Two utilities and a wholesaler want a ringless meter socket from us for ordinary houses. That's the box on the outside wall that a plug-in electricity meter pushes into, with a cover that keeps the meter in. It's single phase, three wires, 125 A, 600 V, and must ride out a 10 kA fault. No breaker or bypass. Plan on 100,000 a year at a works cost under 25 dollars. It lives in rain and sun and needs 6 mm of air behind it. Keep it within 230 mm wide, 340 high and 120 off the wall without the meter, and under 3.5 kg, so one person can hold it up and screw it on.

The meter is fixed: four upright blades, 19 x 2.4 mm, 73 apart both ways, on a 175 mm base with a 164 mm dome. It goes in by hand, so 250 N at most, and each blade must be held with at least 20 N. On top goes the usual conduit hub: 70 mm opening, four M5 screws on an 84 mm circle. Conduits of 1/2 to 1-1/2 in come in at the back, sides or bottom, and 2 in at the bottom too; the fitter opens what he needs. Live and neutral wires are 8 to 2/0 AWG (3.7 to 10.6 mm bare, 12.1 insulated), stiff and already in place, so he must get them in from the front. He tightens them to 5.6 N m. The earth wire is 14 to 2 AWG, up to 7.4 mm. UL 414 wants 9.5 mm through air and 12.7 over surfaces from live metal. The utility locks the cover with a ribbon seal or a 9.5 mm padlock.

We're a press shop with a paint line, and assembly is by hand. Our dies can't part-cut metal on a raised or drawn face, and they can't leave fine bridges between cuts.

# The design

## What the meter fixes

The cover has to pass the 164 mm dome and trap the 175 mm base. An opening of 168 gives 2 mm all round the dome and laps the base by 3.5. The raised rim round the base is 181 across at its top and 192 at its foot. With side bends the cover comes to 201.4, the box to 203 and the cap over it to 206. The width follows from the meter, inside the 230 allowed.

Four loads matter: 250 N on the meter, 5.6 N m on each wire screw, 125 A all day, and a 10 kA fault.

## Height and depth

The wire lugs sit at the four corners outside the jaws. A box 281 high leaves about 65 mm above and below them for bending wire. The latch and the hub's collar add 25, so the brief would allow a box of about 315. That adds some 0.2 kg of sheet, and 34 of bending room, top and bottom together. Whether stiff 2/0 wire needs it has to be checked against the NEC's bending table.

The box is 87 deep. A 1-1/2 in conduit then fits through a side, 36 from the back, behind the step that the cover's flanges need.

## A folded box with a drawn roof

One deep-drawn shell would have no seams, but its conduit openings would need part-cutting on drawn walls, which our dies can't do. So back and sides are one folded strip, pierced and lanced flat. Bottom wall and cap are spot welded to it.

A folded cap would leave open corners in the roof. The cap is drawn instead, with closed corners and a skirt only 13.5 deep. A 3.5 mm collar round the hub opening keeps roof water out. The bottom wall is folded, and its open corners drain.

All are galvanised DX51D, 1.5 mm, with 60 microns of powder. Stainless would do without paint, but the cost aim rules it out. M5 threads get drawn collars, so they engage 3 mm, nearly four turns, where bare sheet gives two.

Each conduit entry is a nest of lanced rings. Fine paired bridges are out, so each ring hangs on one tie, from 6 mm wide on the smallest to 22 on the largest. Six bosses hold the back 10 mm off the wall. The screw ends stand about 3 behind the back, so bosses 6 high would leave only 3 of air there, and these leave 7. They are closed, because they are raised faces; the fitter drills those he uses, and the rest stay watertight.

## Getting a cover over a dome

A hinged cover fails on geometry. Tilted past 12.5 degrees, a 168 opening looks narrower than 164 (168 x cos 12.5° = 164) and jams on the dome. So the cover lifts off. Its top goes 3.5 mm behind the cap's lip, dimples in its flanges hang in notches of the sides, and its foot swings in over a tongue on the bottom wall.

A stainless latch on the cover swings 38 degrees down through a slot in the tongue. Its padlock eye is 10 mm, and its seal slot lies 1.8 below the cover's edge. The cover also needs earthing. A bonding strap is one more piece to fit by hand, so the slot's front edge is a shallow V that wedges the bare latch about 0.3 back against a wave washer. The edge must be kept free of paint, and that 0.3 has to cover the scatter of several pieces, so the contact is to be tested. Missed, it leaves the cover unearthed, so a stainless spring finger, one more piece after all, must join bare metal on cover and box as well, with its travel worked out from that scatter.

## Jaws that grip when hot

Each jaw is a strip of CuCr1Zr, 1.2 x 20, folded into a U with its ends turned down inside as leaves. This alloy keeps its strength hot and still conducts well. Two legs give 48 mm², so 125 A is 2.6 A/mm². The leaves stand 1.8 apart and a 2.4 blade spreads each by 0.3.

I estimate 52 N a leaf from the copper. Greased, at a friction of 0.17, that holds a blade with 2 x 52 x 0.17 = 18 N, short of 20. A steel U spring inside the jaw brings each leaf to about 85 N, and the grip to 29 N.

The fold also helps in a fault. Current runs up the leg and down the leaf, so they repel and press the leaf onto the blade.

A hardened steel guide in each jaw steers the blade's edge, and its tapped foot is the jaw screw's nut. Two steel supports at the sides, 85 from the back, stop the meter's base.

## Wires laid in from the front

A closed barrel lug is cheaper, but a stiff wire must be threaded through it. Here the lug is an open channel, 11.2 wide, closed by a nut that slides in along the wire. The nut sits in a groove on one side and hooks round a bead on the other, so the screw can't spread the channel. At 5.6 N m an M8 x 1 screw pushes about 5.5 kN (roughly 1 mm of torque arm, mostly friction). I estimate 190 MPa in the 3 mm walls, against 240 yield for 6061-T6. The 2.5 mm nut is worse off: 2.2 kN on its hook, 5 mm from the hole, bends it to over 500 MPa, and DC01 yields below 280. Unless its hardened case can carry that, it must be thicker or of stronger steel.

Copper lugs would be smaller, but aluminium serves the cost aim and extrudes to this section. The thinnest section, through the peg holes, is 17.2 x 4 = 69 mm², or 1.8 A/mm². The lugs are turned 45 degrees, so the wires run toward the middle of the top and bottom.

One neutral lug in the centre takes both neutrals and the earth wire. Two M5 screws bond it to a paint-free pad. The M8 earth screw nearly fills its 9.2 port, so a thin wire can't slip beside it.

## Two blocks from one mould

Four separate insulators would need twice the fixing, and one large plate would cover the neutral's earthing pad. Two blocks, each carrying an upper and a lower jaw, leave that pad free. Each is symmetrical end to end, so one moulding turned half round serves both sides. It is compression moulded in BMC, because a thermoplastic would creep under the jaw screws when warm. Those screws sit in deep rear hollows, away from the earthed back.

## Making and putting together

The box's sheet pieces come from progressive dies or press tools: one thickness, and 1.5 mm bend radii. Jaws and their springs are blanked and folded on a multi-slide. Lugs and neutral are sawn from extrusions, drilled and tinned. Wire screws and the latch's rivet are cold headed. The guide and sliding nut are pressed from DC01, tapped and case-hardened. The label is die-cut film. The closing plate is compression moulded in BMC, like the blocks. Jaw, block, bonding and earth screws and all washers are bought.

1. Weld bottom wall, supports and cap to the body; paint, with the neutral's pad and the slot's front edge masked; stick the label in.
2. Bolt the neutral lug to its pad.
3. Put guide and spring into each jaw; screw lugs and jaws to the blocks from behind.
4. Screw the blocks in on a four-blade gauge, which sets the 73 mm pitch; grease the jaws.
5. Slide in the nuts and run their screws to the floor, which holds them for shipping.
6. Rivet the latch to the cover, lay the closing plate on the supports and hang the cover over it.

## Verdicts against the brief

- **Size:** met. 206 wide of 230; 306 high of 340, from hub collar to lowered latch; 109 of 120 from the wall to the latch's finger tab.
- **Mass:** met by calculation at about 3.1 kg of 3.5; about 0.2 m² of 1.5 mm sheet is 2.4 kg of it.
- **Meter, hub:** met for size (jaws 73 apart; a 70 opening, four M5 on 84); working the tilted cover over the dome is to be tested.
- **Conduits:** the openings are met (22 to 50, and 63 for the 2 in); locknut room is to be tested. A side entry has 61 across before the step, and the 2 in entry is 66 from its neighbours, so their locknuts may meet. If bought ones don't fit, the entries must move.
- **Push and grip:** estimated at 185 N in and 29 N a blade; to be tested. Both rely on the grease.
- **Wires:** met for size. A 2/0 wire has 0.6 to spare in the channel, the earth wire as much in the height of its port, and the nut's collar clears the floor by 12.5, over 12.1 of insulation. The clamp at 5.6 N m is to be tested once the nut is settled; bending room stays open.
- **Distances:** met, against 9.5 through air and 12.7 over surfaces. The least straight distance to earthed metal is about 16, from a jaw screw's washer through the block to the neutral lug. The shortest surface path, down a block's inner face to the neutral lug, is over 20.
- **Air behind:** met for the 6 asked, with 10 mm behind the back itself, 8.5 at the cap's rear skirt and about 7 at the screw ends. The bosses' draw, 10 high, is to be tried. Their feet are 36 across, so the top three stand 3.5 below the cap's skirt, and the one above the back conduit starts where its locknut's room ends.
- **Locking:** met for the 9.5 padlock and for a ribbon seal up to 8 wide and just under 2 thick.
- **Earthing of the cover:** missed while it hangs on the latch alone. The scatter of cover, latch and slot has to be worked out, and from it the spring finger's travel and force; then its place, its bare patches and the fault current it can carry.
- **125 A heating in full sun, 10 kA, rain:** to be tested. Rain is shed by overlaps, without a gasket. The powder has to be an outdoor grade, not yet named.
- **Cost:** not costed, so the 25 dollars isn't shown; it has to be worked out for 100,000 a year before release. Painted steel, aluminium lugs and one block mould serve it; the finger and the closing plate add to it.

Some weak spots stay open. The fitter has to drill the bosses. Single wide ties need more bending to remove than fine ones. A loosened nut has no detent, so he holds it. The latch stays by drag alone until it is sealed. The upper jaws stay live with the meter out, and it must be pulled with the load off. The cover's 168 opening would let a hand in to them, so each socket has a plastic closing plate, 175 across like the meter's base, for the cover to lock in while the meter is out. It is 9 high, stands in the 2 mm grooves of the supports and ends 0.5 under the cover's rim. Nothing else holds it, so it is pressed home through the opening while the cover is shut, and it has to be kept once a meter is in. The utilities must be asked whether that will do over live jaws; if not, it needs clips.

The model that follows doesn't have the second earth contact yet. It must be in before release.

design.py (build123d, millimetres) builds the pieces and their assembly, and ends with product, the parts list, where each made piece names the folder of its shop programs. Its other words: bodies: what moves as one, the first standing still; joins: how the copies of a body hold; joints: a tree, each at 0 in the pose drawn; after: joints that move first; holds_by: the pair that keeps a setting, or hand, or load; stops: copies that meet at the end of a range; order: each copy with the way it comes from, and how far; show: about six seconds of the product at work; stands: false if it is held, hung or bolted down; mounted: what a wall, door or bench holds; comes_out: pulls right out; beside: lies by the product; yearly: how many are made in a year; spec: the ratings, loads, sizes and flows of such a product; tools: tool points with their payload.

FILE: design.py
from math import cos, degrees, radians, sin, sqrt

from build123d import *


# Enclosure. Upright pieces are drawn with y up and z toward the front; cap and bottom wall lie level.
T, R = 1.5, 1.5  # sheet and inside bend radius
RO = R + T
WIDTH, DEPTH, HEIGHT = 203, 87, 281
WALL_H = HEIGHT - RO
METER_Y = 142
JOGGLE, JOGGLE_ANGLE, LAND = 2.8, 30, 14  # the sides step in under the cover's flanges
EDGE = DEPTH - 0.4  # and end in the cover's bends
RAMP = (JOGGLE - (R + RO) * (1 - cos(radians(JOGGLE_ANGLE)))) / sin(radians(JOGGLE_ANGLE))
JOGGLE_Z = EDGE - LAND - (R + RO) * sin(radians(JOGGLE_ANGLE)) - RAMP * cos(radians(JOGGLE_ANGLE))
MOUTH = WIDTH / 2 - JOGGLE - T  # half the opening between the sides
BODY_RUN = [(WIDTH / 2 - RO, 90, R), (JOGGLE_Z - RO, JOGGLE_ANGLE, R), (RAMP, -JOGGLE_ANGLE, R), (LAND, 0, 0)]
TAPER_H, TAPER_D = 31, 7.5  # room to tuck the cover under the cap
NOTCH_Y, NOTCH_H, NOTCH_D, NOTCH_R = 230, 10, 8.5, 1.5
BOSS_D, BOSS_H = 16, 10  # closed and cone-walled, without knockouts: the fitter drills those that take a screw
BOSSES = [(-75, 246), (0, 246), (75, 246), (0, 97), (-75, 34), (75, 34)]
KNOCKOUT = (50, 44, 35, 28, 22)  # NEMA 250 conduit sizes 1-1/2 to 1/2 in
TIES = {63: 22, 50: 17, 44: 15, 35: 12, 28: 9, 22: 6}
KNOCKOUT_STEP = 0.9  # each ring is lanced and tipped this far about its tie
KNOCKOUT_Y, KNOCKOUT_Z = 43, 36
SCREW_D, COLLAR_H = 5, 1.5  # M5 in extruded collars, DIN 7952

CAP_FRONT, CAP_SKIRT, CAP_LIP = 91, 13.5, 8
HUB_Y, HUB_D, HUB_H, HUB_PCD = -42, 70, 3.5, 84  # face for a bolt-on 3-5/16 in conduit hub
HUB_SCREWS = [Pos(0, HUB_Y) * place for place in PolarLocations(HUB_PCD / 2, 4, 45)]
FLANGE_H, FLANGE_END, LIP_GAP, LIP_R = 14.5, 66, 40, 6
SCALLOP_R = 36  # room for a 1-1/2 in conduit's locknut round the back and side knockouts
TONGUE_W, TONGUE_END, TONGUE_R = 34, 98, 4
# The slot's front edge is a shallow V: it wedges the painted cover's latch 0.3 back against its wave washer, to earth the cover; that alone isn't sure, and the second contact isn't drawn yet
SLOT_W, SLOT_BACK, SLOT_ENDS, SLOT_APEX, SLOT_R = 24, 87.8, 90.1, 92.1, 0.8
TONGUE_SLOT = [(-SLOT_W / 2, -SLOT_BACK), (-SLOT_W / 2, -SLOT_ENDS), (0, -SLOT_APEX), (SLOT_W / 2, -SLOT_ENDS), (SLOT_W / 2, -SLOT_BACK)]
FLOOR_KNOCKOUTS = [((0, -43), (63, *KNOCKOUT)), ((-66, -36), KNOCKOUT), ((66, -36), KNOCKOUT)]
RIVET_RELIEF = 7

SEAT_Z, SEAT_R, SEAT_TIP, SEAT_ROOT = 85, 76.5, 44, 51  # meter supports; ANSI C12.7 base, 175 across
GROOVE_R, GROOVE_W, GROOVE_H = 86, 9, 2
SEAT_FLANGE, SEAT_TAB = 13, 65
SEAT_HOLE, SEAT_HOLE_AT = 5, (91, 40.5)
SEAT_PEG_Y, SEAT_PEG_Z = 55, 78.5  # half-sheared pegs in the sides locate the supports for welding
PEG_D, PEG_H, PEG_HOLE = 2.6, 0.7, 2.9

COVER_PLAY, COVER_H, COVER_D, COVER_DROP = 0.5, 279.5, 11.5, 3  # fitted, it ends COVER_DROP below the box and 3.5 behind the cap's lip
COVER_W = WIDTH - 2 * (JOGGLE - COVER_PLAY - T)
COVER_LIP_W, COVER_LIP_D = 180, 7  # the top lip turns back under the cap
OPENING, RIM_D, RIM_H = 168, 181, 5.5
COVER_SLOT = (38, 3.5)
DIMPLE, DIMPLE_R, DIMPLE_H, DIMPLE_Z = (1.5, 4), 0.7, 2, 5.9
DIMPLE_Y = COVER_DROP + NOTCH_Y - NOTCH_H / 2 + DIMPLE[1] / 2 + DIMPLE_H - COVER_PLAY  # hung on these, the cover meets the tongue with its slot
COVER_AT = (106.5, 19, 0)
PLATE_D, PLATE_H, PLATE_T = 175, 9, 2.5  # without a meter it stands in the supports' grooves, 0.5 under the cover's rim
PLATE_AT = (-106.5, 25, PLATE_D / 2)
PIVOT = (31.5, 5)
LATCH_T, LATCH_SWING = 1.5, 38  # on the box it swings this far through the tongue's slot, and lands on the tongue
LANDING = [Vector(-x, T - PIVOT[1]).rotate(Axis.Z, -LATCH_SWING) for x in (13, 23)]
LATCH_TOP, LATCH_TAB, LATCH_HEEL = 20.5, (-31.5, -13), 8.4
EYE, EYE_D, EYE_R = (-32.8, 1.8), 10, 7.7  # takes a 3/8 in padlock
SEAL_SLOT, SEAL_SLOT_AT = (10, 2), (-31, 10.5)  # latched, it lies 1.8 clear below the cover's edge
TAB_H = (9.5, 4.5)
RIVET_HEAD, RIVET_SHOULDER, RIVET_TAIL, RIVET_SET = (8, 1.5), 5.1, 3.5, (5.3, 0.9)  # shoulder and tail
WAVE_GAP = 0.7  # under the latch, for the wave washer that gives it drag
LATCH_HOLE, RIVET_HOLE = RIVET_SHOULDER + 0.2, RIVET_TAIL + 0.1
LABEL, LABEL_R, LABEL_T, LABEL_AT = (60, 88), 2, 0.2, (-36, 228)

# Interior. A lug's x runs from its jaw out along the diagonal.
PITCH = 73  # ANSI C12.7 form 2S: upright blades 19 x 2.4
SPLAY = 45
BLOCK_H, BLOCK_DRAFT = 38.5, 3
BLOCK_HALF = [(-12, 47), (-2.5, 56.5), (6, 56.5), (18, 44.5), (18, 31.5), (12, 25.5)]
WELL_Y, WELL_D, POCKET = 17.5, 12.5, 10.5
WELL_FLOOR = 8
RIB, RIB_Y, RIB_H, CLEAR_D = (23.6, 2.6), 9, 1.5, 5.5
KEEPER, KEEPER_X, KEEPER_H = (6, 1.8), 4, 2
KEY, KEY_X = (3, 2), 9  # a rib under the lug, in a groove of the block, takes the wire screw's torque
JAW_FLOOR, HOLLOW_D = 5, 15.6  # the jaw screws sit deep in rear hollows, on a floor that settles 0.01 under the conical washer
WASHER_T, CONICAL_T, LOCK_T = 1, 1.2, 1.6

LUG_W = 23  # cut length of the extrusion
TAIL, TAIL_T, RAMP_X, HUMP_X, WIRE_X = 8, 4, 12, 14.5, 26.5
CHANNEL_W, CHANNEL_R, CHANNEL_H = 11.2, 4, 16.5  # 8 to 2/0 AWG; heights from the nut's top
CHANNEL_WALL, CHANNEL_FLOOR = 3, 6  # for 5.5 kN, the wire screw's push at 5.6 N m
NUT_Z, LIP_T, GROOVE_X, PLAY = 9.7, 4, 7.8, 0.3
PEG_R = 7.7
NUT_T, NUT_W, HOOK_X, HOOK_R, HOOK_L = 2.5, 19, 10.4, 1.25, 1.5
GROOVE, BEAD_T, BEAD_X = NUT_T + 0.4, 2 * HOOK_R - 0.4, HOOK_X + HOOK_R - PLAY
NUT_RUN = [(GROOVE_X - PLAY + HOOK_X, -180, HOOK_R), (HOOK_L, 0, 0)]
WIRE_D, WIRE_PITCH, WIRE_L, WIRE_COLLAR = 8, 1, 19, 1.5  # M8 x 1 in a collar that slides in over an insulated 2/0 AWG wire
WIRE_BLANK, THREAD_L = WIRE_D - 0.65 * WIRE_PITCH, 17.5
WIRE_HEAD, WIRE_SLOT, WIRE_POINT = (9.5, 3.5), (1.6, 2), (3, 1.5)

NEUTRAL_L, NEUTRAL_Z, NEUTRAL_PITCH, NEUTRAL_HUMP = 45, 28.5, 25, 12.5
EARTH_X, EARTH_Y, EARTH_W, EARTH_H = 17.5, -12, 13, 21  # earth port for 14 to 2 AWG
EARTH_PORT, EARTH_FLOOR, EARTH_SCREW = (9.2, 8), 4, (8, 16)  # the screw fills the port, so no wire slips beside it
BONDS, BOND_BORE = [(EARTH_X, 4), (EARTH_X, 16)], 9  # two screws hold the neutral to a paint-free pad

JAW_T, JAW_R, JAW_W, JAW_L, JAW_H = 1.2, 1.2, 12.6, 20, 26
LEAD_IN, LEAD_IN_ANGLE, CONTACT, FLARE, FLARE_ANGLE = 5.8, 6, 5, 1.3, 10  # each leaf: lead-in, flat contact, turned-out tip
JAW_RUN = [(JAW_W / 2 - JAW_T - 1, 90, 1), (JAW_H - 2 * JAW_T - JAW_R - 1, 180 - LEAD_IN_ANGLE, JAW_R),
           (LEAD_IN, LEAD_IN_ANGLE, JAW_R), (CONTACT, FLARE_ANGLE, JAW_R), (FLARE, 0, 0)]
JAW_HOLE = 5.2
GUIDE_W, GUIDE_HEEL = 8.7, 9
GUIDE_RUN = [(2 * GUIDE_HEEL, 90, R), (18.5, -15, R), (3.5, 0, 0)]
SPRING_T, SPRING_R, SPRING_L, SPRING_ARM, SPRING_LEAN = 0.6, 3.2, 18, 9, 6.9
SPRING_WINDOW, SPRING_CORNER = 7, 3  # its round corners lead it onto the leaves
SPRING_RUN = [(0, 90 + SPRING_LEAN, SPRING_R), (SPRING_ARM, 0, 0)]

UP = (Align.CENTER, Align.CENTER, Align.MIN)
DOWN = (Align.CENTER, Align.CENTER, Align.MAX)
CUT = Mode.SUBTRACT


def strip(run, t, start=0):
    """Section of a bent strip whose underside leaves (start, 0) along x; run: (straight, angle, inside radius)."""
    with BuildSketch() as section:
        with BuildLine():
            ends = []
            for side in (0, t):
                at, way = Vector(start, side), Vector(1, 0)
                for straight, angle, r in run:
                    if straight:
                        at = Line(at, at + way * straight) @ 1
                    if angle:
                        arc = JernArc(at, way, r + (t - side if angle > 0 else side), angle)
                        at, way = arc @ 1, arc % 1
                ends.append(at)
            Line(*ends)
            Line((start, 0), (start, t))
        make_face()
    return section.sketch


def knockout(face, sizes):
    """Lanced rings in the sheet that lies on face, tipped in turn up and down about their ties at -y."""
    for i, d in enumerate(sizes):
        with Locations(face):
            Cylinder(d / 2, 4 * T, mode=CUT)
        tie = Pos(0, -sqrt(d**2 - TIES[d] ** 2) / 2, T / 2)
        face = face * tie * Rot(degrees(KNOCKOUT_STEP / d) * (-1) ** i, 0, 0) * tie.inverse()
        with Locations(face):
            Cylinder(d / 2 + 0.05, T, align=UP)


def boss(face, d, h):
    """Round emboss with walls at 45 degrees in the sheet under face."""
    with Locations(face):
        Cone(d / 2 + h, d / 2, h, align=UP)
    with Locations(face * Pos(0, 0, -T)):
        Cone(d / 2 + h, d / 2, h, align=UP, mode=CUT)


def collar(face, d, h, t=T):
    """Extruded hole in the sheet under face."""
    with Locations(face):
        Cylinder((d + t) / 2, h, align=UP)
        Cylinder(d / 2, 2 * (h + t), mode=CUT)


def peg(face, t=T):
    """Half-sheared peg in the sheet under face."""
    with Locations(face):
        Cylinder(PEG_D / 2, PEG_H, align=UP)
    with Locations(face * Pos(0, 0, -t)):
        Cylinder(PEG_D / 2, PEG_H, align=UP, mode=CUT)


BACK_COLLARS = [(x * PITCH / 2, METER_Y + y * WELL_Y) for x in (-1, 1) for y in (-1, 1)] + [(x, METER_Y + y) for x, y in BONDS]


def make_body():
    with BuildPart() as body:
        with BuildSketch(Plane.XZ):
            add(strip(BODY_RUN, T))
            mirror(about=Plane.YZ)
        extrude(amount=-WALL_H)
        with BuildSketch(Plane.YZ):
            Polygon((WALL_H - TAPER_H, EDGE), (WALL_H, EDGE - TAPER_D), (WALL_H, EDGE), align=None)
            with Locations((NOTCH_Y, EDGE)):
                RectangleRounded(NOTCH_H, 2 * NOTCH_D, NOTCH_R)
        extrude(amount=WIDTH, both=True, mode=CUT)
        for x, y in BOSSES:  # they hold the back off the wall
            boss(Pos(x, y) * Rot(180, 0, 0), BOSS_D, BOSS_H)
        for x, y in BACK_COLLARS:
            collar(Pos(x, y) * Rot(180, 0, 0), SCREW_D, COLLAR_H)
        knockout(Pos(0, KNOCKOUT_Y), KNOCKOUT)
        for side in (-1, 1):
            knockout(Pos(side * WIDTH / 2, KNOCKOUT_Y, KNOCKOUT_Z) * Rot(0, -90 * side, 0), KNOCKOUT)
            for y in (-SEAT_PEG_Y, SEAT_PEG_Y):
                peg(Pos(side * MOUTH, METER_Y + y, SEAT_PEG_Z) * Rot(0, -90 * side, 0))
    return body.part


def cap_sheet(skirt=CAP_SKIRT):
    """The cap as drawn, before it is trimmed: closed corners that fit over the body's bends, and the hub's collar."""
    with BuildPart() as sheet:
        for inset, mode in ((0, Mode.ADD), (T, CUT)):
            with BuildPart(mode=Mode.PRIVATE) as form:
                with BuildSketch(Plane.XY.offset(-inset)):
                    with Locations((0, (T - CAP_FRONT) / 2)):
                        RectangleRounded(WIDTH + 2 * (T - inset), CAP_FRONT + T - 2 * inset, RO + T - inset)
                extrude(amount=-skirt)
                fillet(form.edges().group_by(Axis.Z)[-1], RO - inset)
                with Locations((0, HUB_Y, -inset)):
                    Cylinder(HUB_D / 2 + T - inset, HUB_H + 2 * T, align=UP)
                fillet(form.edges().filter_by(GeomType.CIRCLE).group_by(SortBy.RADIUS)[-1].sort_by(Axis.Z)[0], R + inset)
            add(form.part, mode=mode)
        for place in HUB_SCREWS:
            with Locations(place):
                Cylinder((SCREW_D + T) / 2, COLLAR_H, align=UP)
    return sheet.part


def make_cap():
    with BuildPart() as cap:
        add(cap_sheet())
        split(bisect_by=Plane.XY.offset(HUB_H), keep=Keep.BOTTOM)
        with BuildSketch(Plane.YZ):  # the front lip is shallower than the skirt
            corner = RO + T - CAP_FRONT
            Polygon((-CAP_FRONT, -CAP_LIP), (corner, -CAP_LIP), (corner + RO, -CAP_SKIRT), (-CAP_FRONT, -CAP_SKIRT), align=None)
        extrude(amount=WIDTH, both=True, mode=CUT)
        with Locations(HUB_SCREWS):
            Hole(SCREW_D / 2)
    return cap.part


def bottom_floor():
    """The flat of the bottom wall, between its bends, with the latch's tongue."""
    with BuildSketch() as floor:
        half = [(WIDTH / 2 - T - RO, -T - RO), (WIDTH / 2 - T - RO, RO - DEPTH), (LIP_GAP / 2, RO - DEPTH),
                (LIP_GAP / 2, RO + T - DEPTH), (TONGUE_W / 2, RO + T - DEPTH), (TONGUE_W / 2, -TONGUE_END)]
        Polygon(*[(-x, y) for x, y in half], *half[::-1], align=None)
        fillet(floor.vertices().group_by(Axis.Y)[0], TONGUE_R)
        Polygon(*TONGUE_SLOT, align=None, mode=CUT)
        fillet(floor.face().inner_wires()[0].vertices(), SLOT_R)
    return floor.sketch


def make_bottom():
    half = WIDTH / 2 - T - RO
    with BuildPart() as bottom:
        extrude(bottom_floor(), T)
        flange = strip([(0, 90, R), (FLANGE_H - RO, 0, 0)], T)
        with BuildSketch(Plane.XZ.offset(T + RO)):
            add(Pos(half, 0) * flange)
            mirror(about=Plane.YZ)
        extrude(amount=FLANGE_END - T - RO)
        with BuildSketch(Plane.YZ):
            add(Pos(-T - RO, 0) * flange)
            add(Pos(RO - DEPTH, 0) * flange.mirror(Plane.YZ))
        extrude(amount=half, both=True)
        with Locations(Pos(0, 0, KNOCKOUT_Y) * Rot(90, 0, 0)):
            Cylinder(SCALLOP_R, T + RO, align=UP, mode=CUT)
        with Locations(Pos(0, -KNOCKOUT_Z, KNOCKOUT_Y) * Rot(0, 90, 0)):
            Cylinder(SCALLOP_R, WIDTH, mode=CUT)
        with Locations((0, -DEPTH)):
            Box(LIP_GAP, 2 * RO, FLANGE_H, align=UP, mode=CUT)
        extrude(bottom_floor(), T)
        tips = bottom.edges().filter_by(Axis.Y).group_by(Axis.Z)[-1].group_by(Axis.Y)[0].sort_by(Axis.X)
        fillet(tips[1:3], LIP_R)
        for keep, turn in ((Keep.TOP, 0), (Keep.BOTTOM, 30)):  # a hole clears the latch's rivet; its foot turns with the bend
            with BuildPart(mode=CUT):
                with Locations(Pos(PIVOT[0], RO - DEPTH, RO) * Rot(90 + turn, 0, 0) * Pos(0, PIVOT[1] - RO + radians(turn) * (R + T / 3))):
                    Cylinder(RIVET_RELIEF / 2, 2 * RO, align=UP)
                split(bisect_by=Plane.XY.offset(RO), keep=keep)
        for at, sizes in FLOOR_KNOCKOUTS:
            knockout(Pos(at) * Rot(0, 0, 180), sizes)
    return bottom.part


def support_sheet(half_height=SEAT_TAB, flange=SEAT_FLANGE):
    """The form of a meter support before it is trimmed: face at z = 0, with the seat's groove and the flange."""
    with BuildPart() as sheet:
        with BuildSketch(Plane.XZ):
            add(Pos(0, -T) * strip([(MOUTH - RO - 40, -90, R), (flange - RO, 0, 0)], T, 40))
        extrude(amount=half_height, both=True)
        for z, mode in ((-T, Mode.ADD), (0, CUT)):
            with BuildPart(mode=Mode.PRIVATE) as groove:
                with BuildSketch(Plane.XZ) as section:
                    with Locations((GROOVE_R, z)):
                        Trapezoid(GROOVE_W + (T if z else 0), GROOVE_H, 40, rotation=180, align=(Align.CENTER, Align.MIN))
                    fillet(section.vertices().group_by(Axis.Y)[0], T - z)
                revolve(axis=Axis.Z)
                with Locations((40, 0)):
                    Box(MOUTH, 2 * half_height, 20, align=(Align.MIN, Align.CENTER, Align.CENTER), mode=Mode.INTERSECT)
            add(groove.part, mode=mode)
    return sheet.part


def support_outline():
    tip = (SEAT_R**2 - SEAT_TIP**2) ** 0.5
    with BuildSketch() as outline:
        Polygon((tip, -SEAT_TIP), (MOUTH - RO, -SEAT_ROOT), (MOUTH, -SEAT_ROOT), (MOUTH, SEAT_ROOT), (MOUTH - RO, SEAT_ROOT),
                (tip, SEAT_TIP), align=None)
        Circle(SEAT_R, mode=CUT)
    return outline.sketch


def make_support():
    with BuildPart() as support:
        add(support_sheet())
        extrude(support_outline(), SEAT_FLANGE, both=True, mode=Mode.INTERSECT)
        with BuildSketch(Plane.YZ.offset(MOUTH)):  # tabs for the spot welds
            with Locations((0, -(SEAT_FLANGE + RO) / 2)):
                RectangleRounded(2 * SEAT_TAB, SEAT_FLANGE - RO, 2)
            with Locations((0, SEAT_PEG_Z - SEAT_Z)), GridLocations(2 * SEAT_PEG_Y, 0, 2, 1):
                Circle(PEG_HOLE / 2, mode=CUT)
        extrude(amount=-T)
        with Locations(SEAT_HOLE_AT, (SEAT_HOLE_AT[0], -SEAT_HOLE_AT[1])):
            Hole(SEAT_HOLE / 2)
    return support.part


def make_cover():
    with BuildPart() as cover:
        with BuildSketch(Plane.XZ):
            add(strip([(COVER_W / 2 - RO, -90, R), (COVER_D - RO, 0, 0)], T))
            mirror(about=Plane.YZ)
        extrude(amount=RO - COVER_H)
        with BuildSketch(Plane.YZ):
            add(strip([(0, -90, R), (COVER_LIP_D - RO, 0, 0)], T, COVER_H - RO))
        extrude(amount=COVER_LIP_W / 2, both=True)
        boss(Pos(0, METER_Y + COVER_DROP, T), RIM_D, RIM_H)
        with Locations((0, METER_Y + COVER_DROP)):
            Hole(OPENING / 2)
        with Locations((PIVOT[0], PIVOT[1] + COVER_DROP)):
            Hole(RIVET_HOLE / 2)
        with BuildSketch():
            with Locations((0, COVER_DROP + T / 2)):
                RectangleRounded(*COVER_SLOT, SLOT_R)
        extrude(amount=T, mode=CUT)
        for side in (-1, 1):  # dimples that hang the cover in the body's notches
            for depth, mode in ((T, Mode.ADD), (0, CUT)):
                root = Pos(side * (COVER_W / 2 - depth), DIMPLE_Y, -DIMPLE_Z) * Rot(0, -90 * side, 0)
                with BuildSketch(root):
                    RectangleRounded(DIMPLE[0] + 2 * DIMPLE_H, DIMPLE[1] + 2 * DIMPLE_H, DIMPLE_R + DIMPLE_H)
                extrude(amount=DIMPLE_H, taper=45, mode=mode)
    return cover.part


def latch_plate():
    """The latch about its pivot, up to the bend of its finger tab."""
    with BuildSketch() as plate:
        with BuildLine():
            Polyline((LATCH_TAB[0], LATCH_TOP), (LATCH_TAB[1], LATCH_TOP), (4.9, 6.8))
            ThreePointArc((4.9, 6.8), (LATCH_HEEL, 0), (4.7, -7))
            Polyline((4.7, -7), (-6.5, -7), (-13.5, 0.4), *LANDING, (EYE[0] + EYE_R, EYE[1]))
            ThreePointArc((EYE[0] + EYE_R, EYE[1]), (EYE[0], EYE[1] - EYE_R), (EYE[0] - EYE_R, EYE[1]))
            RadiusArc((EYE[0] - EYE_R, EYE[1]), (LATCH_TAB[0], LATCH_TOP), 25)
        make_face()
        fillet(plate.vertices().filter_by(lambda v: -24 < v.X < -5 and v.Y < LATCH_TOP - 1), 1.2)
        Circle(LATCH_HOLE / 2, mode=CUT)
        with Locations(EYE):
            Circle(EYE_D / 2, mode=CUT)
        with Locations(SEAL_SLOT_AT):
            SlotOverall(*SEAL_SLOT, rotation=-LATCH_SWING, mode=CUT)
    return plate.sketch


def make_latch():
    left, right = LATCH_TAB
    with BuildPart() as latch:
        with BuildSketch(Plane.YZ.offset(left)):
            add(strip([(0, 90, R), (TAB_H[0] - R - LATCH_T, 0, 0)], LATCH_T, LATCH_TOP))
        extrude(amount=right - left)
        with BuildSketch(Plane.XZ):
            Polygon((left, TAB_H[0]), (right, TAB_H[1]), (right, TAB_H[0]), align=None)
        extrude(amount=-2 * LATCH_TOP, mode=CUT)
        extrude(latch_plate(), LATCH_T, dir=(0, 0, 1))
    return latch.part


def rivet_profile(tail):
    """Half section from the head down; z = 0 is the cover's face."""
    head, under = RIVET_HEAD[0] / 2, WAVE_GAP + LATCH_T
    top = under + RIVET_HEAD[1]
    return [(0, top - 1), (1.2, top - 1), (1.8, top), (head - 0.6, top), (head, top - 0.6), (head, under),
            (RIVET_SHOULDER / 2, under), (RIVET_SHOULDER / 2, 0), (RIVET_TAIL / 2, 0), *tail]


def make_rivet():
    r, h = RIVET_SET[0] / 2, RIVET_SET[1]
    with BuildPart() as rivet:
        with BuildSketch(Plane.XZ):
            Polygon(*rivet_profile([(RIVET_TAIL / 2, -T), (r, -T), (r, -T - h), (0, -T - h)]), align=None)
        revolve(axis=Axis.Z)
    return rivet.part


def make_plate():
    """Closing plate, which the cover locks in while the meter is out; its hollow faces the jaws."""
    with BuildPart() as plate:
        with BuildSketch():
            Circle(PLATE_D / 2)
        extrude(amount=PLATE_H, taper=1)
        with BuildSketch():
            Circle(PLATE_D / 2 - PLATE_T)
        extrude(amount=PLATE_H - PLATE_T, taper=1, mode=CUT)
    return plate.part


def make_label():
    with BuildPart() as label:
        with BuildSketch():
            RectangleRounded(*LABEL, LABEL_R)
        extrude(amount=LABEL_T)
    return label.part


SEATS = [Pos(0, y * PITCH / 2) * Rot(0, 0, y * SPLAY) for y in (1, -1)]


def make_block():
    """The right-hand block; turned half round, it is the left one."""
    with BuildPart() as block:
        with BuildSketch() as base:
            Polygon(*[(x, -y) for x, y in BLOCK_HALF], *BLOCK_HALF[::-1], align=None)
            fillet(base.vertices(), 3)
        extrude(amount=BLOCK_H, taper=BLOCK_DRAFT)
        with BuildSketch():  # creepage ribs
            with Locations((0, RIB_Y), (0, -RIB_Y)):
                Rectangle(*RIB)
        extrude(amount=BLOCK_H + RIB_H, taper=0.6)
        with BuildSketch(Plane.XY.offset(BLOCK_H)):  # ribs that centre the lugs
            with Locations(SEATS), Locations((KEEPER_X, 0)), GridLocations(0, LUG_W + KEEPER[1] + 2 * PLAY, 1, 2):
                Rectangle(*KEEPER)
        extrude(amount=KEEPER_H, taper=BLOCK_DRAFT)
        with Locations((0, 0, BLOCK_H)), Locations(SEATS), Locations((KEY_X, 0)):
            Box(KEY[0] + PLAY, 2 * LUG_W, KEY[1] + PLAY, align=DOWN, mode=CUT)
        with BuildSketch(Plane.XY.offset(BLOCK_H)):
            Rectangle(POCKET, POCKET)
            with Locations((0, WELL_Y), (0, -WELL_Y)):
                Circle(WELL_D / 2)
        extrude(amount=WELL_FLOOR - BLOCK_H, taper=1, mode=CUT)
        with BuildSketch(Plane.XY.offset(BLOCK_H - JAW_FLOOR)):
            with Locations(SEATS):
                Circle(HOLLOW_D / 2)
        extrude(amount=JAW_FLOOR - BLOCK_H, taper=-1, mode=CUT)
        for places, top in ((SEATS, BLOCK_H), ([(0, WELL_Y), (0, -WELL_Y)], WELL_FLOOR)):
            with BuildSketch(Plane.XY.offset(top)):
                with Locations(places):
                    Circle(CLEAR_D / 2)
            extrude(amount=-top, taper=-1, mode=CUT)
    return block.part


def channel():
    """Section of a lay-in wire channel about the top of its nut: groove at -x, bead for the hook at +x."""
    inside, outside = CHANNEL_W / 2, CHANNEL_W / 2 + CHANNEL_WALL
    with BuildSketch() as section:
        with Locations((0, -GROOVE)):
            Rectangle(2 * outside, CHANNEL_H - GROOVE + CHANNEL_FLOOR, align=(Align.CENTER, Align.MAX))
        fillet(section.vertices().group_by(Axis.Y)[0], CHANNEL_R + CHANNEL_WALL)
        with Locations((BEAD_X, -GROOVE)):
            RectangleRounded(BEAD_X - inside, BEAD_T, 0.9, align=(Align.MAX, Align.MAX))
        with Locations((0, -CHANNEL_H)):
            RectangleRounded(CHANNEL_W, 2 * CHANNEL_H, CHANNEL_R, align=(Align.CENTER, Align.MIN), mode=CUT)
    return section.sketch


def lug_section():
    groove, wall = WIRE_X - GROOVE_X, WIRE_X - CHANNEL_W / 2
    with BuildSketch() as section:
        Polygon((-TAIL, 0), (groove, 0), (groove, NUT_Z), (wall, NUT_Z),
                (wall, NUT_Z + LIP_T), (HUMP_X, NUT_Z + LIP_T), (RAMP_X, TAIL_T), (-TAIL, TAIL_T), align=None)
        fillet(section.vertices().group_by(Axis.Y)[-1], 0.8)
        add(Pos(WIRE_X, NUT_Z) * channel())
        with Locations((KEY_X, 0)):
            Rectangle(*KEY, align=(Align.CENTER, Align.MAX))
    return section.sketch


def make_lug():
    with BuildPart() as lug:
        with BuildSketch(Plane.XZ):
            add(lug_section())
        extrude(amount=LUG_W / 2, both=True)
        Hole(CLEAR_D / 2)
        with PolarLocations(PEG_R, 4, SPLAY):  # the jaw's pegs take one pair or the other, so one lug suits each corner
            Hole(PEG_HOLE / 2)
    return lug.part


def neutral_section():
    wall, under, floor = CHANNEL_W / 2, NEUTRAL_Z - GROOVE, NEUTRAL_Z - CHANNEL_H
    with BuildSketch() as section:
        Polygon((wall, floor + CHANNEL_R), (wall, floor - 1), (EARTH_X - EARTH_W / 2, floor - 1), (EARTH_X - EARTH_W / 2, 0),
                (EARTH_X + EARTH_W / 2, 0), (EARTH_X + EARTH_W / 2, EARTH_H), (NEUTRAL_HUMP, EARTH_H),
                (NEUTRAL_HUMP, NEUTRAL_Z + LIP_T), (wall, NEUTRAL_Z + LIP_T), (wall, NEUTRAL_Z),
                (GROOVE_X, NEUTRAL_Z), (GROOVE_X, under), (wall, under), align=None)
        fillet(section.vertices().group_by(Axis.Y)[-1] + section.vertices().group_by(Axis.X)[-1], 0.8)
        add(Pos(0, NEUTRAL_Z) * channel().mirror(Plane.YZ))
        Rectangle(3, floor - 1, align=(Align.CENTER, Align.MIN))  # foot under the channel
        with Locations((EARTH_X, EARTH_FLOOR)):
            RectangleRounded(*EARTH_PORT, 0.5, align=(Align.CENTER, Align.MIN), mode=CUT)
    return section.sketch


def make_neutral():
    with BuildPart() as neutral:
        with BuildSketch(Plane.XZ):
            add(neutral_section())
        extrude(amount=NEUTRAL_L / 2, both=True)
        with Locations((0, 0, EARTH_H)), Locations(BONDS):
            CounterBoreHole(CLEAR_D / 2, BOND_BORE / 2, EARTH_H - EARTH_FLOOR - 1)
        with Locations((EARTH_X, EARTH_Y, EARTH_H)):
            Hole(EARTH_SCREW[0] / 2, EARTH_H - EARTH_FLOOR - 1)
    return neutral.part


def make_nut():
    with BuildPart() as nut:
        with BuildSketch(Plane.XZ):
            add(Pos(0, -NUT_T) * strip(NUT_RUN, NUT_T, PLAY - GROOVE_X))
        extrude(amount=NUT_W / 2, both=True)
        collar(Pos(0, 0, -NUT_T) * Rot(180, 0, 0), WIRE_D, WIRE_COLLAR, NUT_T)
    return nut.part


def wire_screw_profile(d):
    """Half section from the point up, with the shank at diameter d."""
    neck, head, top = WIRE_BLANK / 2, WIRE_HEAD[0] / 2, WIRE_L + WIRE_HEAD[1]
    shank = [(d / 2, WIRE_POINT[1]), (d / 2, THREAD_L), (neck, THREAD_L)] if d == WIRE_D else [(neck, WIRE_POINT[1])]
    return [(0, 0), (WIRE_POINT[0] / 2, 0), *shank, (neck, WIRE_L), (head, WIRE_L), (head, top - 1.2), (head - 1.5, top), (0, top)]


def make_wire_screw():
    with BuildPart() as screw:
        with BuildSketch(Plane.XZ):
            Polygon(*wire_screw_profile(WIRE_D), align=None)
        revolve(axis=Axis.Z)
        with Locations((0, 0, WIRE_L + WIRE_HEAD[1])):
            Box(WIRE_HEAD[0] + 1, *WIRE_SLOT, align=DOWN, mode=CUT)
    return screw.part


def make_jaw():
    """Its greased contacts stand 1.8 apart at rest; an ANSI C12.7 blade, 19 x 2.4, spreads them, and each lies flat on it with 85 N."""
    with BuildPart() as jaw:
        with BuildSketch(Plane.XZ):
            add(strip(JAW_RUN, JAW_T))
            mirror(about=Plane.YZ)
        extrude(amount=JAW_L / 2, both=True)
        Cylinder(JAW_HOLE / 2, JAW_T, align=UP, mode=CUT)
        for y in (-PEG_R, PEG_R):  # they key it to the lug
            peg(Pos(0, y) * Rot(180, 0, 0), JAW_T)
    return jaw.part


def make_guide():
    """Blade guide; its foot is the nut of the jaw screw."""
    with BuildPart() as guide:
        with BuildSketch(Plane.YZ):
            add(strip(GUIDE_RUN, T, -GUIDE_HEEL))
        extrude(amount=GUIDE_W / 2, both=True)
        collar(Pos(0, 0, T), SCREW_D, COLLAR_H)
    return guide.part


def make_spring():
    """U spring that pinches the jaw's leaves; its window sits over the guide's collar."""
    with BuildPart() as spring:
        with BuildSketch(Plane.XZ):
            add(strip(SPRING_RUN, SPRING_T))
            mirror(about=Plane.YZ)
        extrude(amount=SPRING_L / 2, both=True)
        fillet(spring.edges().filter_by(GeomType.LINE).group_by(SortBy.LENGTH)[0], SPRING_CORNER)
        Box(JAW_W, SPRING_WINDOW, SPRING_R + SPRING_T, align=UP, mode=CUT)
    return spring.part


def make_pan_screw(length):
    with BuildPart() as screw:
        Cylinder(4.75, 3.7, align=UP)
        fillet(screw.edges().sort_by(Axis.Z)[-1], 2)
        Cylinder(SCREW_D / 2, length, align=DOWN)
        with Locations((0, 0, 3.7)), PolarLocations(0, 2, 0, 180):
            Box(4.8, 1, 2.4, align=DOWN, mode=CUT)
    return screw.part


def make_socket_screw(d, length, key, head=(0, 0)):
    with BuildPart() as screw:
        Cylinder(d / 2, length, align=DOWN)
        chamfer(screw.edges().sort_by(Axis.Z)[0], 0.6)
        if head[0]:
            Cylinder(head[0] / 2, head[1], align=UP)
        with BuildSketch(Plane.XY.offset(head[1])):
            RegularPolygon(key / 2, 6, major_radius=False)
        extrude(amount=-2.7, mode=CUT)
    return screw.part


def make_washer(outside, bore, t, split=False):
    with BuildPart() as washer:
        Cylinder(outside / 2, t, align=UP)
        Hole(bore / 2)
        if split:
            with Locations(Location((outside / 2, 0, t / 2), (30, 0, 0))):
                Box(outside / 2, 0.3, 4 * t, mode=CUT)
    return washer.part


# Places. The four corners run: upper right, upper left, lower left, lower right.
FRONT = Location(Plane.XZ)
METER = FRONT * Pos(0, METER_Y, T)
COVER = Pos(COVER_AT) * FRONT
RIVET = COVER * Pos(PIVOT[0], PIVOT[1] + COVER_DROP, T)
LATCH = RIVET * Pos(0, 0, WAVE_GAP)
HALVES = [Rot(0, 0, 0), Rot(0, 0, 180)]
CORNERS = [(1, 1), (-1, 1), (-1, -1), (1, -1)]
FACES = [METER * Pos(x * PITCH / 2, y * PITCH / 2, BLOCK_H) for x, y in CORNERS]
LUGS = [face * Rot(0, 0, SPLAY + 90 * i) for i, face in enumerate(FACES)]
JAWS = [face * Pos(0, 0, TAIL_T) * Rot(0, 0, 180 if y > 0 else 0) for face, (x, y) in zip(FACES, CORNERS)]
UNDER = [face * Pos(0, 0, -JAW_FLOOR) * Rot(180, 0, 0) for face in FACES]
BONDED = [METER * Pos(x, y, EARTH_FLOOR) for x, y in BONDS]
NUTS = [lug * Pos(WIRE_X, 0, NUT_Z) for lug in LUGS]
NUTS += [METER * Pos(0, y * NEUTRAL_PITCH / 2, NEUTRAL_Z) * Rot(0, 0, 180) for y in (1, -1)]
WIRE_SCREWS = [nut * Pos(0, 0, -CHANNEL_H) * Rot(0, 0, 60) for nut in NUTS]

if __name__ == "__main__":
    support, block, lug, jaw, guide, spring = make_support(), make_block(), make_lug(), make_jaw(), make_guide(), make_spring()
    nut, wire_screw, jaw_screw, block_screw = make_nut(), make_wire_screw(), make_pan_screw(16), make_pan_screw(12)
    washer, lock_washer = make_washer(15, 5.3, WASHER_T), make_washer(8.8, 5.6, LOCK_T, split=True)
    conical, wave = make_washer(11, 5.3, CONICAL_T), make_washer(10, 5.3, 0.5)
    body, cap, bottom, cover, latch, rivet = make_body(), make_cap(), make_bottom(), make_cover(), make_latch(), make_rivet()
    neutral, label, plate = make_neutral(), make_label(), make_plate()
    bond_screw, earth_screw = make_socket_screw(SCREW_D, 10, 4, (8.5, 5)), make_socket_screw(*EARTH_SCREW, 4)
    assembly = Compound(children=[
        FRONT * body,  # Body-1
        Location((0, 0, HEIGHT)) * cap,  # Top cap-1
        Location((0, 0, 0)) * bottom,  # Bottom wall-1
        *[FRONT * Pos(0, METER_Y, SEAT_Z) * half * support for half in HALVES],  # Meter support
        Location((T - WIDTH / 2, *LABEL_AT)) * Location(Plane.YZ) * label,  # Label-1
        *[METER * half * Pos(PITCH / 2, 0) * block for half in HALVES],  # Block
        *[METER * Pos(x * PITCH / 2, y * WELL_Y, WELL_FLOOR) * block_screw for x, y in CORNERS],  # Block screw
        *[place * lug for place in LUGS],  # Lug
        *[place * jaw for place in JAWS],  # Jaw
        *[place * Pos(0, 0, JAW_T) * guide for place in JAWS],  # Blade guide
        *[place * Pos(0, 0, JAW_T + T) * spring for place in JAWS],  # Jaw spring
        *[place * washer for place in UNDER],  # Washer
        *[place * Pos(0, 0, WASHER_T) * conical for place in UNDER],  # Conical washer
        *[place * Pos(0, 0, WASHER_T + CONICAL_T) * jaw_screw for place in UNDER],  # Jaw screw
        METER * neutral,  # Neutral lug-1
        *[place * lock_washer for place in BONDED],  # Lock washer
        *[place * Pos(0, 0, LOCK_T) * bond_screw for place in BONDED],  # Bonding screw
        METER * Pos(EARTH_X, EARTH_Y, EARTH_FLOOR + EARTH_SCREW[1]) * earth_screw,  # Earth screw-1
        *[place * nut for place in NUTS],  # Sliding nut
        *[place * wire_screw for place in WIRE_SCREWS],  # Wire screw
        COVER * cover,  # Cover-1
        RIVET * wave,  # Wave washer-1
        LATCH * latch,  # Latch-1
        RIVET * rivet,  # Latch rivet-1
        Pos(PLATE_AT) * FRONT * plate,  # Closing plate-1
    ])


def point(place):
    return [round(v, 3) for v in place.position]


def way(place, *direction):
    return [round(v, 4) for v in (place * Pos(direction)).position - place.position]


def copies(name, numbers):
    return [f"{name}-{n}" for n in numbers]


def put(names, source, travel):
    return {"put": names, "from": source, "travel": travel}


def made(folder, material, finish, **more):
    return {"folder": folder, "material": material, "finish": finish, **more}


def wire_thread(male, end):
    return {"male": male, "d": WIRE_D, "pitch": WIRE_PITCH, "from": [0, 0, 0], "to": [0, 0, end]}


def plated(name, grams):
    return {"bought": name, "material": "zinc steel", "finish": "zinc steel", "grams": grams}


STEEL, CONDUCTOR, PAINT = "galvanised steel DX51D", "aluminium 6061-T6", "#b4b7ba paint"
AHEAD, BEHIND = [0, -1, 0], [0, 1, 0]
FOUR, SIX = range(1, 5), range(1, 7)
ON_COVER = ["Wave washer-1", "Latch-1", "Latch rivet-1"]
HOLDERS = copies("Lug", FOUR) + ["Neutral lug-1"] * 2
NUT_OUT = [way(place, 0, side, 0) for place, side in zip(NUTS, (1, -1, 1, -1, -1, 1))]
TURNS = 11  # the wire screw's travel passes a 2/0 AWG conductor


def jaw_steps(n):
    inner = {"group": f"guide {n}", "steps": [{"put": [f"Blade guide-{n}"]}, put([f"Jaw spring-{n}"], AHEAD, 30)]}
    return {"group": f"jaw {n}", "steps": [{"put": [f"Jaw-{n}"]}, inner, put([f"@guide {n}"], way(JAWS[n - 1], 0, 1, 0), 25)]}


def block_steps(n, ends):
    return {"group": f"block {n}", "steps": [
        {"put": [f"Block-{n}"]}, put(copies("Lug", ends), AHEAD, 20), *map(jaw_steps, ends),
        *[put([f"@jaw {end}"], AHEAD, 20) for end in ends],
        *[put(copies(name, ends), BEHIND, 55) for name in ("Washer", "Conical washer", "Jaw screw")]]}


product = {
    "name": "Single-phase ringless meter socket, 125 A",
    "yearly": 100000,
    "pieces": {
        "Body": made("body", STEEL, PAINT),
        "Top cap": made("cap", STEEL, PAINT),
        "Bottom wall": made("bottom", STEEL, PAINT),
        "Meter support": made("support", STEEL, PAINT),
        "Cover": made("cover", STEEL, PAINT),
        "Latch": made("latch", "stainless steel 304", "stainless steel"),
        "Latch rivet": made("rivet", "stainless steel 304", "stainless steel", set=True),
        "Label": made("label", "PET", "white plastic"),
        "Closing plate": made("plate", "BMC", "black plastic"),
        "Block": made("block", "BMC", "black plastic"),  # glass-filled polyester, which does not shrink with age
        "Lug": made("lug", CONDUCTOR, "tin"),
        "Neutral lug": made("neutral", CONDUCTOR, "tin"),
        "Sliding nut": made("nut", "steel DC01", "zinc steel", threads=[wire_thread(False, -NUT_T - WIRE_COLLAR)]),
        "Wire screw": made("wire_screw", "bolt steel 23MnB4", "zinc steel", threads=[wire_thread(True, THREAD_L)]),
        "Jaw": made("jaw", "copper CuCr1Zr", "tin"),  # hard, aged strip
        "Blade guide": made("guide", "steel DC01", "zinc steel"),
        "Jaw spring": made("spring", "stainless spring steel 301", "stainless steel", flexible=True),
        "Jaw screw": {"bought": "ISO7045 M5x16"},
        "Block screw": {"bought": "ISO7045 M5x12"},
        "Bonding screw": {"bought": "ISO4762 M5x10", "finish": "zinc steel"},
        "Earth screw": {"bought": "ISO4026 M8x16", "finish": "zinc steel"},
        "Washer": plated("large or penny washer ISO7093 M5, 15 x 1, zinc steel", 1.2),
        "Conical washer": plated("conical spring washer DIN 6796 M5, 5.3 x 11 x 1.2", 0.7),
        "Lock washer": plated("spring lock washer M5, DIN 7980, square section, 5.1 x 8.8 x 1.6", 0.45),
        "Wave washer": {"bought": "DIN137 M5", "material": "stainless spring steel 301", "finish": "stainless steel"},
    },
    "bodies": {"box": ["Body-1"], "latch": ["Latch-1"],
               **{f"nut {n}": [f"Sliding nut-{n}"] for n in SIX}, **{f"screw {n}": [f"Wire screw-{n}"] for n in SIX}},
    "joins": [*[[name, "Body-1", "weld"] for name in ("Bottom wall-1", "Meter support-1", "Meter support-2", "Top cap-1")],  # spot welds
              ["Label-1", "Body-1", "glue"], ["Latch rivet-1", "Cover-1", "stake"]],
    "joints": [
        # Off the box the latch turns all round; on it, the tongue stops it at LATCH_SWING
        {"name": "latch", "type": "hinge", "on": "box", "moves": "latch", "at": point(LATCH), "axis": AHEAD,
         "holds_by": ["Wave washer-1", "Latch-1"]},
        # Its screw presses each nut against the lug's lips; once that is backed off, the fitter slides the nut out
        *[{"name": f"nut {n}", "type": "slide", "on": "box", "moves": f"nut {n}", "at": point(NUTS[n - 1]), "axis": NUT_OUT[n - 1],
           "range": [0, 24], "comes_out": True, "after": {f"screw {n}": 720},
           "holds_by": [f"Sliding nut-{n}", HOLDERS[n - 1]]} for n in SIX],
        *[{"name": f"screw {n}", "type": "screw", "on": f"nut {n}", "moves": f"screw {n}", "at": point(NUTS[n - 1]), "axis": AHEAD,
           "pitch": WIRE_PITCH, "range": [0, 360 * (CHANNEL_H + 1) / WIRE_PITCH], "comes_out": True} for n in SIX]],
    "stops": [{"joint": f"screw {n}", "at": 0, "between": [f"Wire screw-{n}", HOLDERS[n - 1]]} for n in SIX],
    "order": [
        {"put": ["Body-1"]}, put(["Bottom wall-1"], [0, 0, -1], 20),
        *[{"put": [f"Meter support-{n}"], "path": [[-3 * side, 0, 0], [0, -20, 0]]} for n, side in ((1, 1), (2, -1))],
        put(["Top cap-1"], [0, 0, 1], 20), {"put": ["Label-1"], "path": [[50, 0, 0], [0, 0, -5], [0, -100, 0]]},
        put(["Neutral lug-1"], AHEAD, 100), put(copies("Lock washer", (1, 2)), AHEAD, 100),
        put([*copies("Bonding screw", (1, 2)), "Earth screw-1"], AHEAD, 100),
        block_steps(1, (1, 4)), put(["@block 1"], AHEAD, 100), block_steps(2, (2, 3)), put(["@block 2"], AHEAD, 100),
        put(copies("Block screw", FOUR), AHEAD, 100),  # tightened on a four-blade gauge, which sets the jaws' pitch; then these get contact grease
        *[{"put": [f"Sliding nut-{n}"], "path": [[24 * v for v in NUT_OUT[n - 1]], [0, -70, 0]]} for n in SIX],
        put(copies("Wire screw", SIX), AHEAD, 90),
        put(["Closing plate-1"], [-1, 0, 0], 120),
        {"group": "cover", "steps": [{"put": ["Cover-1"]}, *[put([name], AHEAD, 20) for name in ON_COVER]]},
        put(["@cover"], [1, 0, 0], 120)],
    "show": [{"move": {"latch": -40}, "seconds": 0.6},
             {"move": {f"screw {n}": 360 * TURNS for n in SIX}, "seconds": 1.5},
             {"move": {f"nut {n}": 18 for n in SIX}, "seconds": 1},
             {"move": {f"nut {n}": 0 for n in SIX}, "seconds": 1},
             {"move": {f"screw {n}": 0 for n in SIX}, "seconds": 1.5},
             {"move": {"latch": 0}, "seconds": 0.6}],
    "stands": False,
    "mounted": ["Body-1"],
    "beside": ["Cover-1", *ON_COVER, "Closing plate-1"],
    "spec": {"volts": 600, "amps": 125, "hz": 60, "ka": 10, "watts_lost": 12, "grams": 3060,
             "mates": [["Jaw-1", "socket meter blades 19 x 2.4 at 73"], ["Top cap-1", "PCD 84"], ["Lug-1", "lay-in terminal 8 to 2/0 AWG"]],
             # With the upper jaws live, the utility pulls the cover's foot ahead, lowers it from under the cap's lip and draws it off the meter;
             # the socket itself is changed dead
             "swap": {"pull": AHEAD, "grip": "Cover-1", "release": "latch", "live": True, "tools": True},
             "loads": [{"on": "Jaw-1", "newtons": 130, "way": BEHIND}, {"on": "Meter support-1", "newtons": 150, "way": BEHIND},
                       {"joint": "screw 1", "newton_metres": 5.6}]},
}
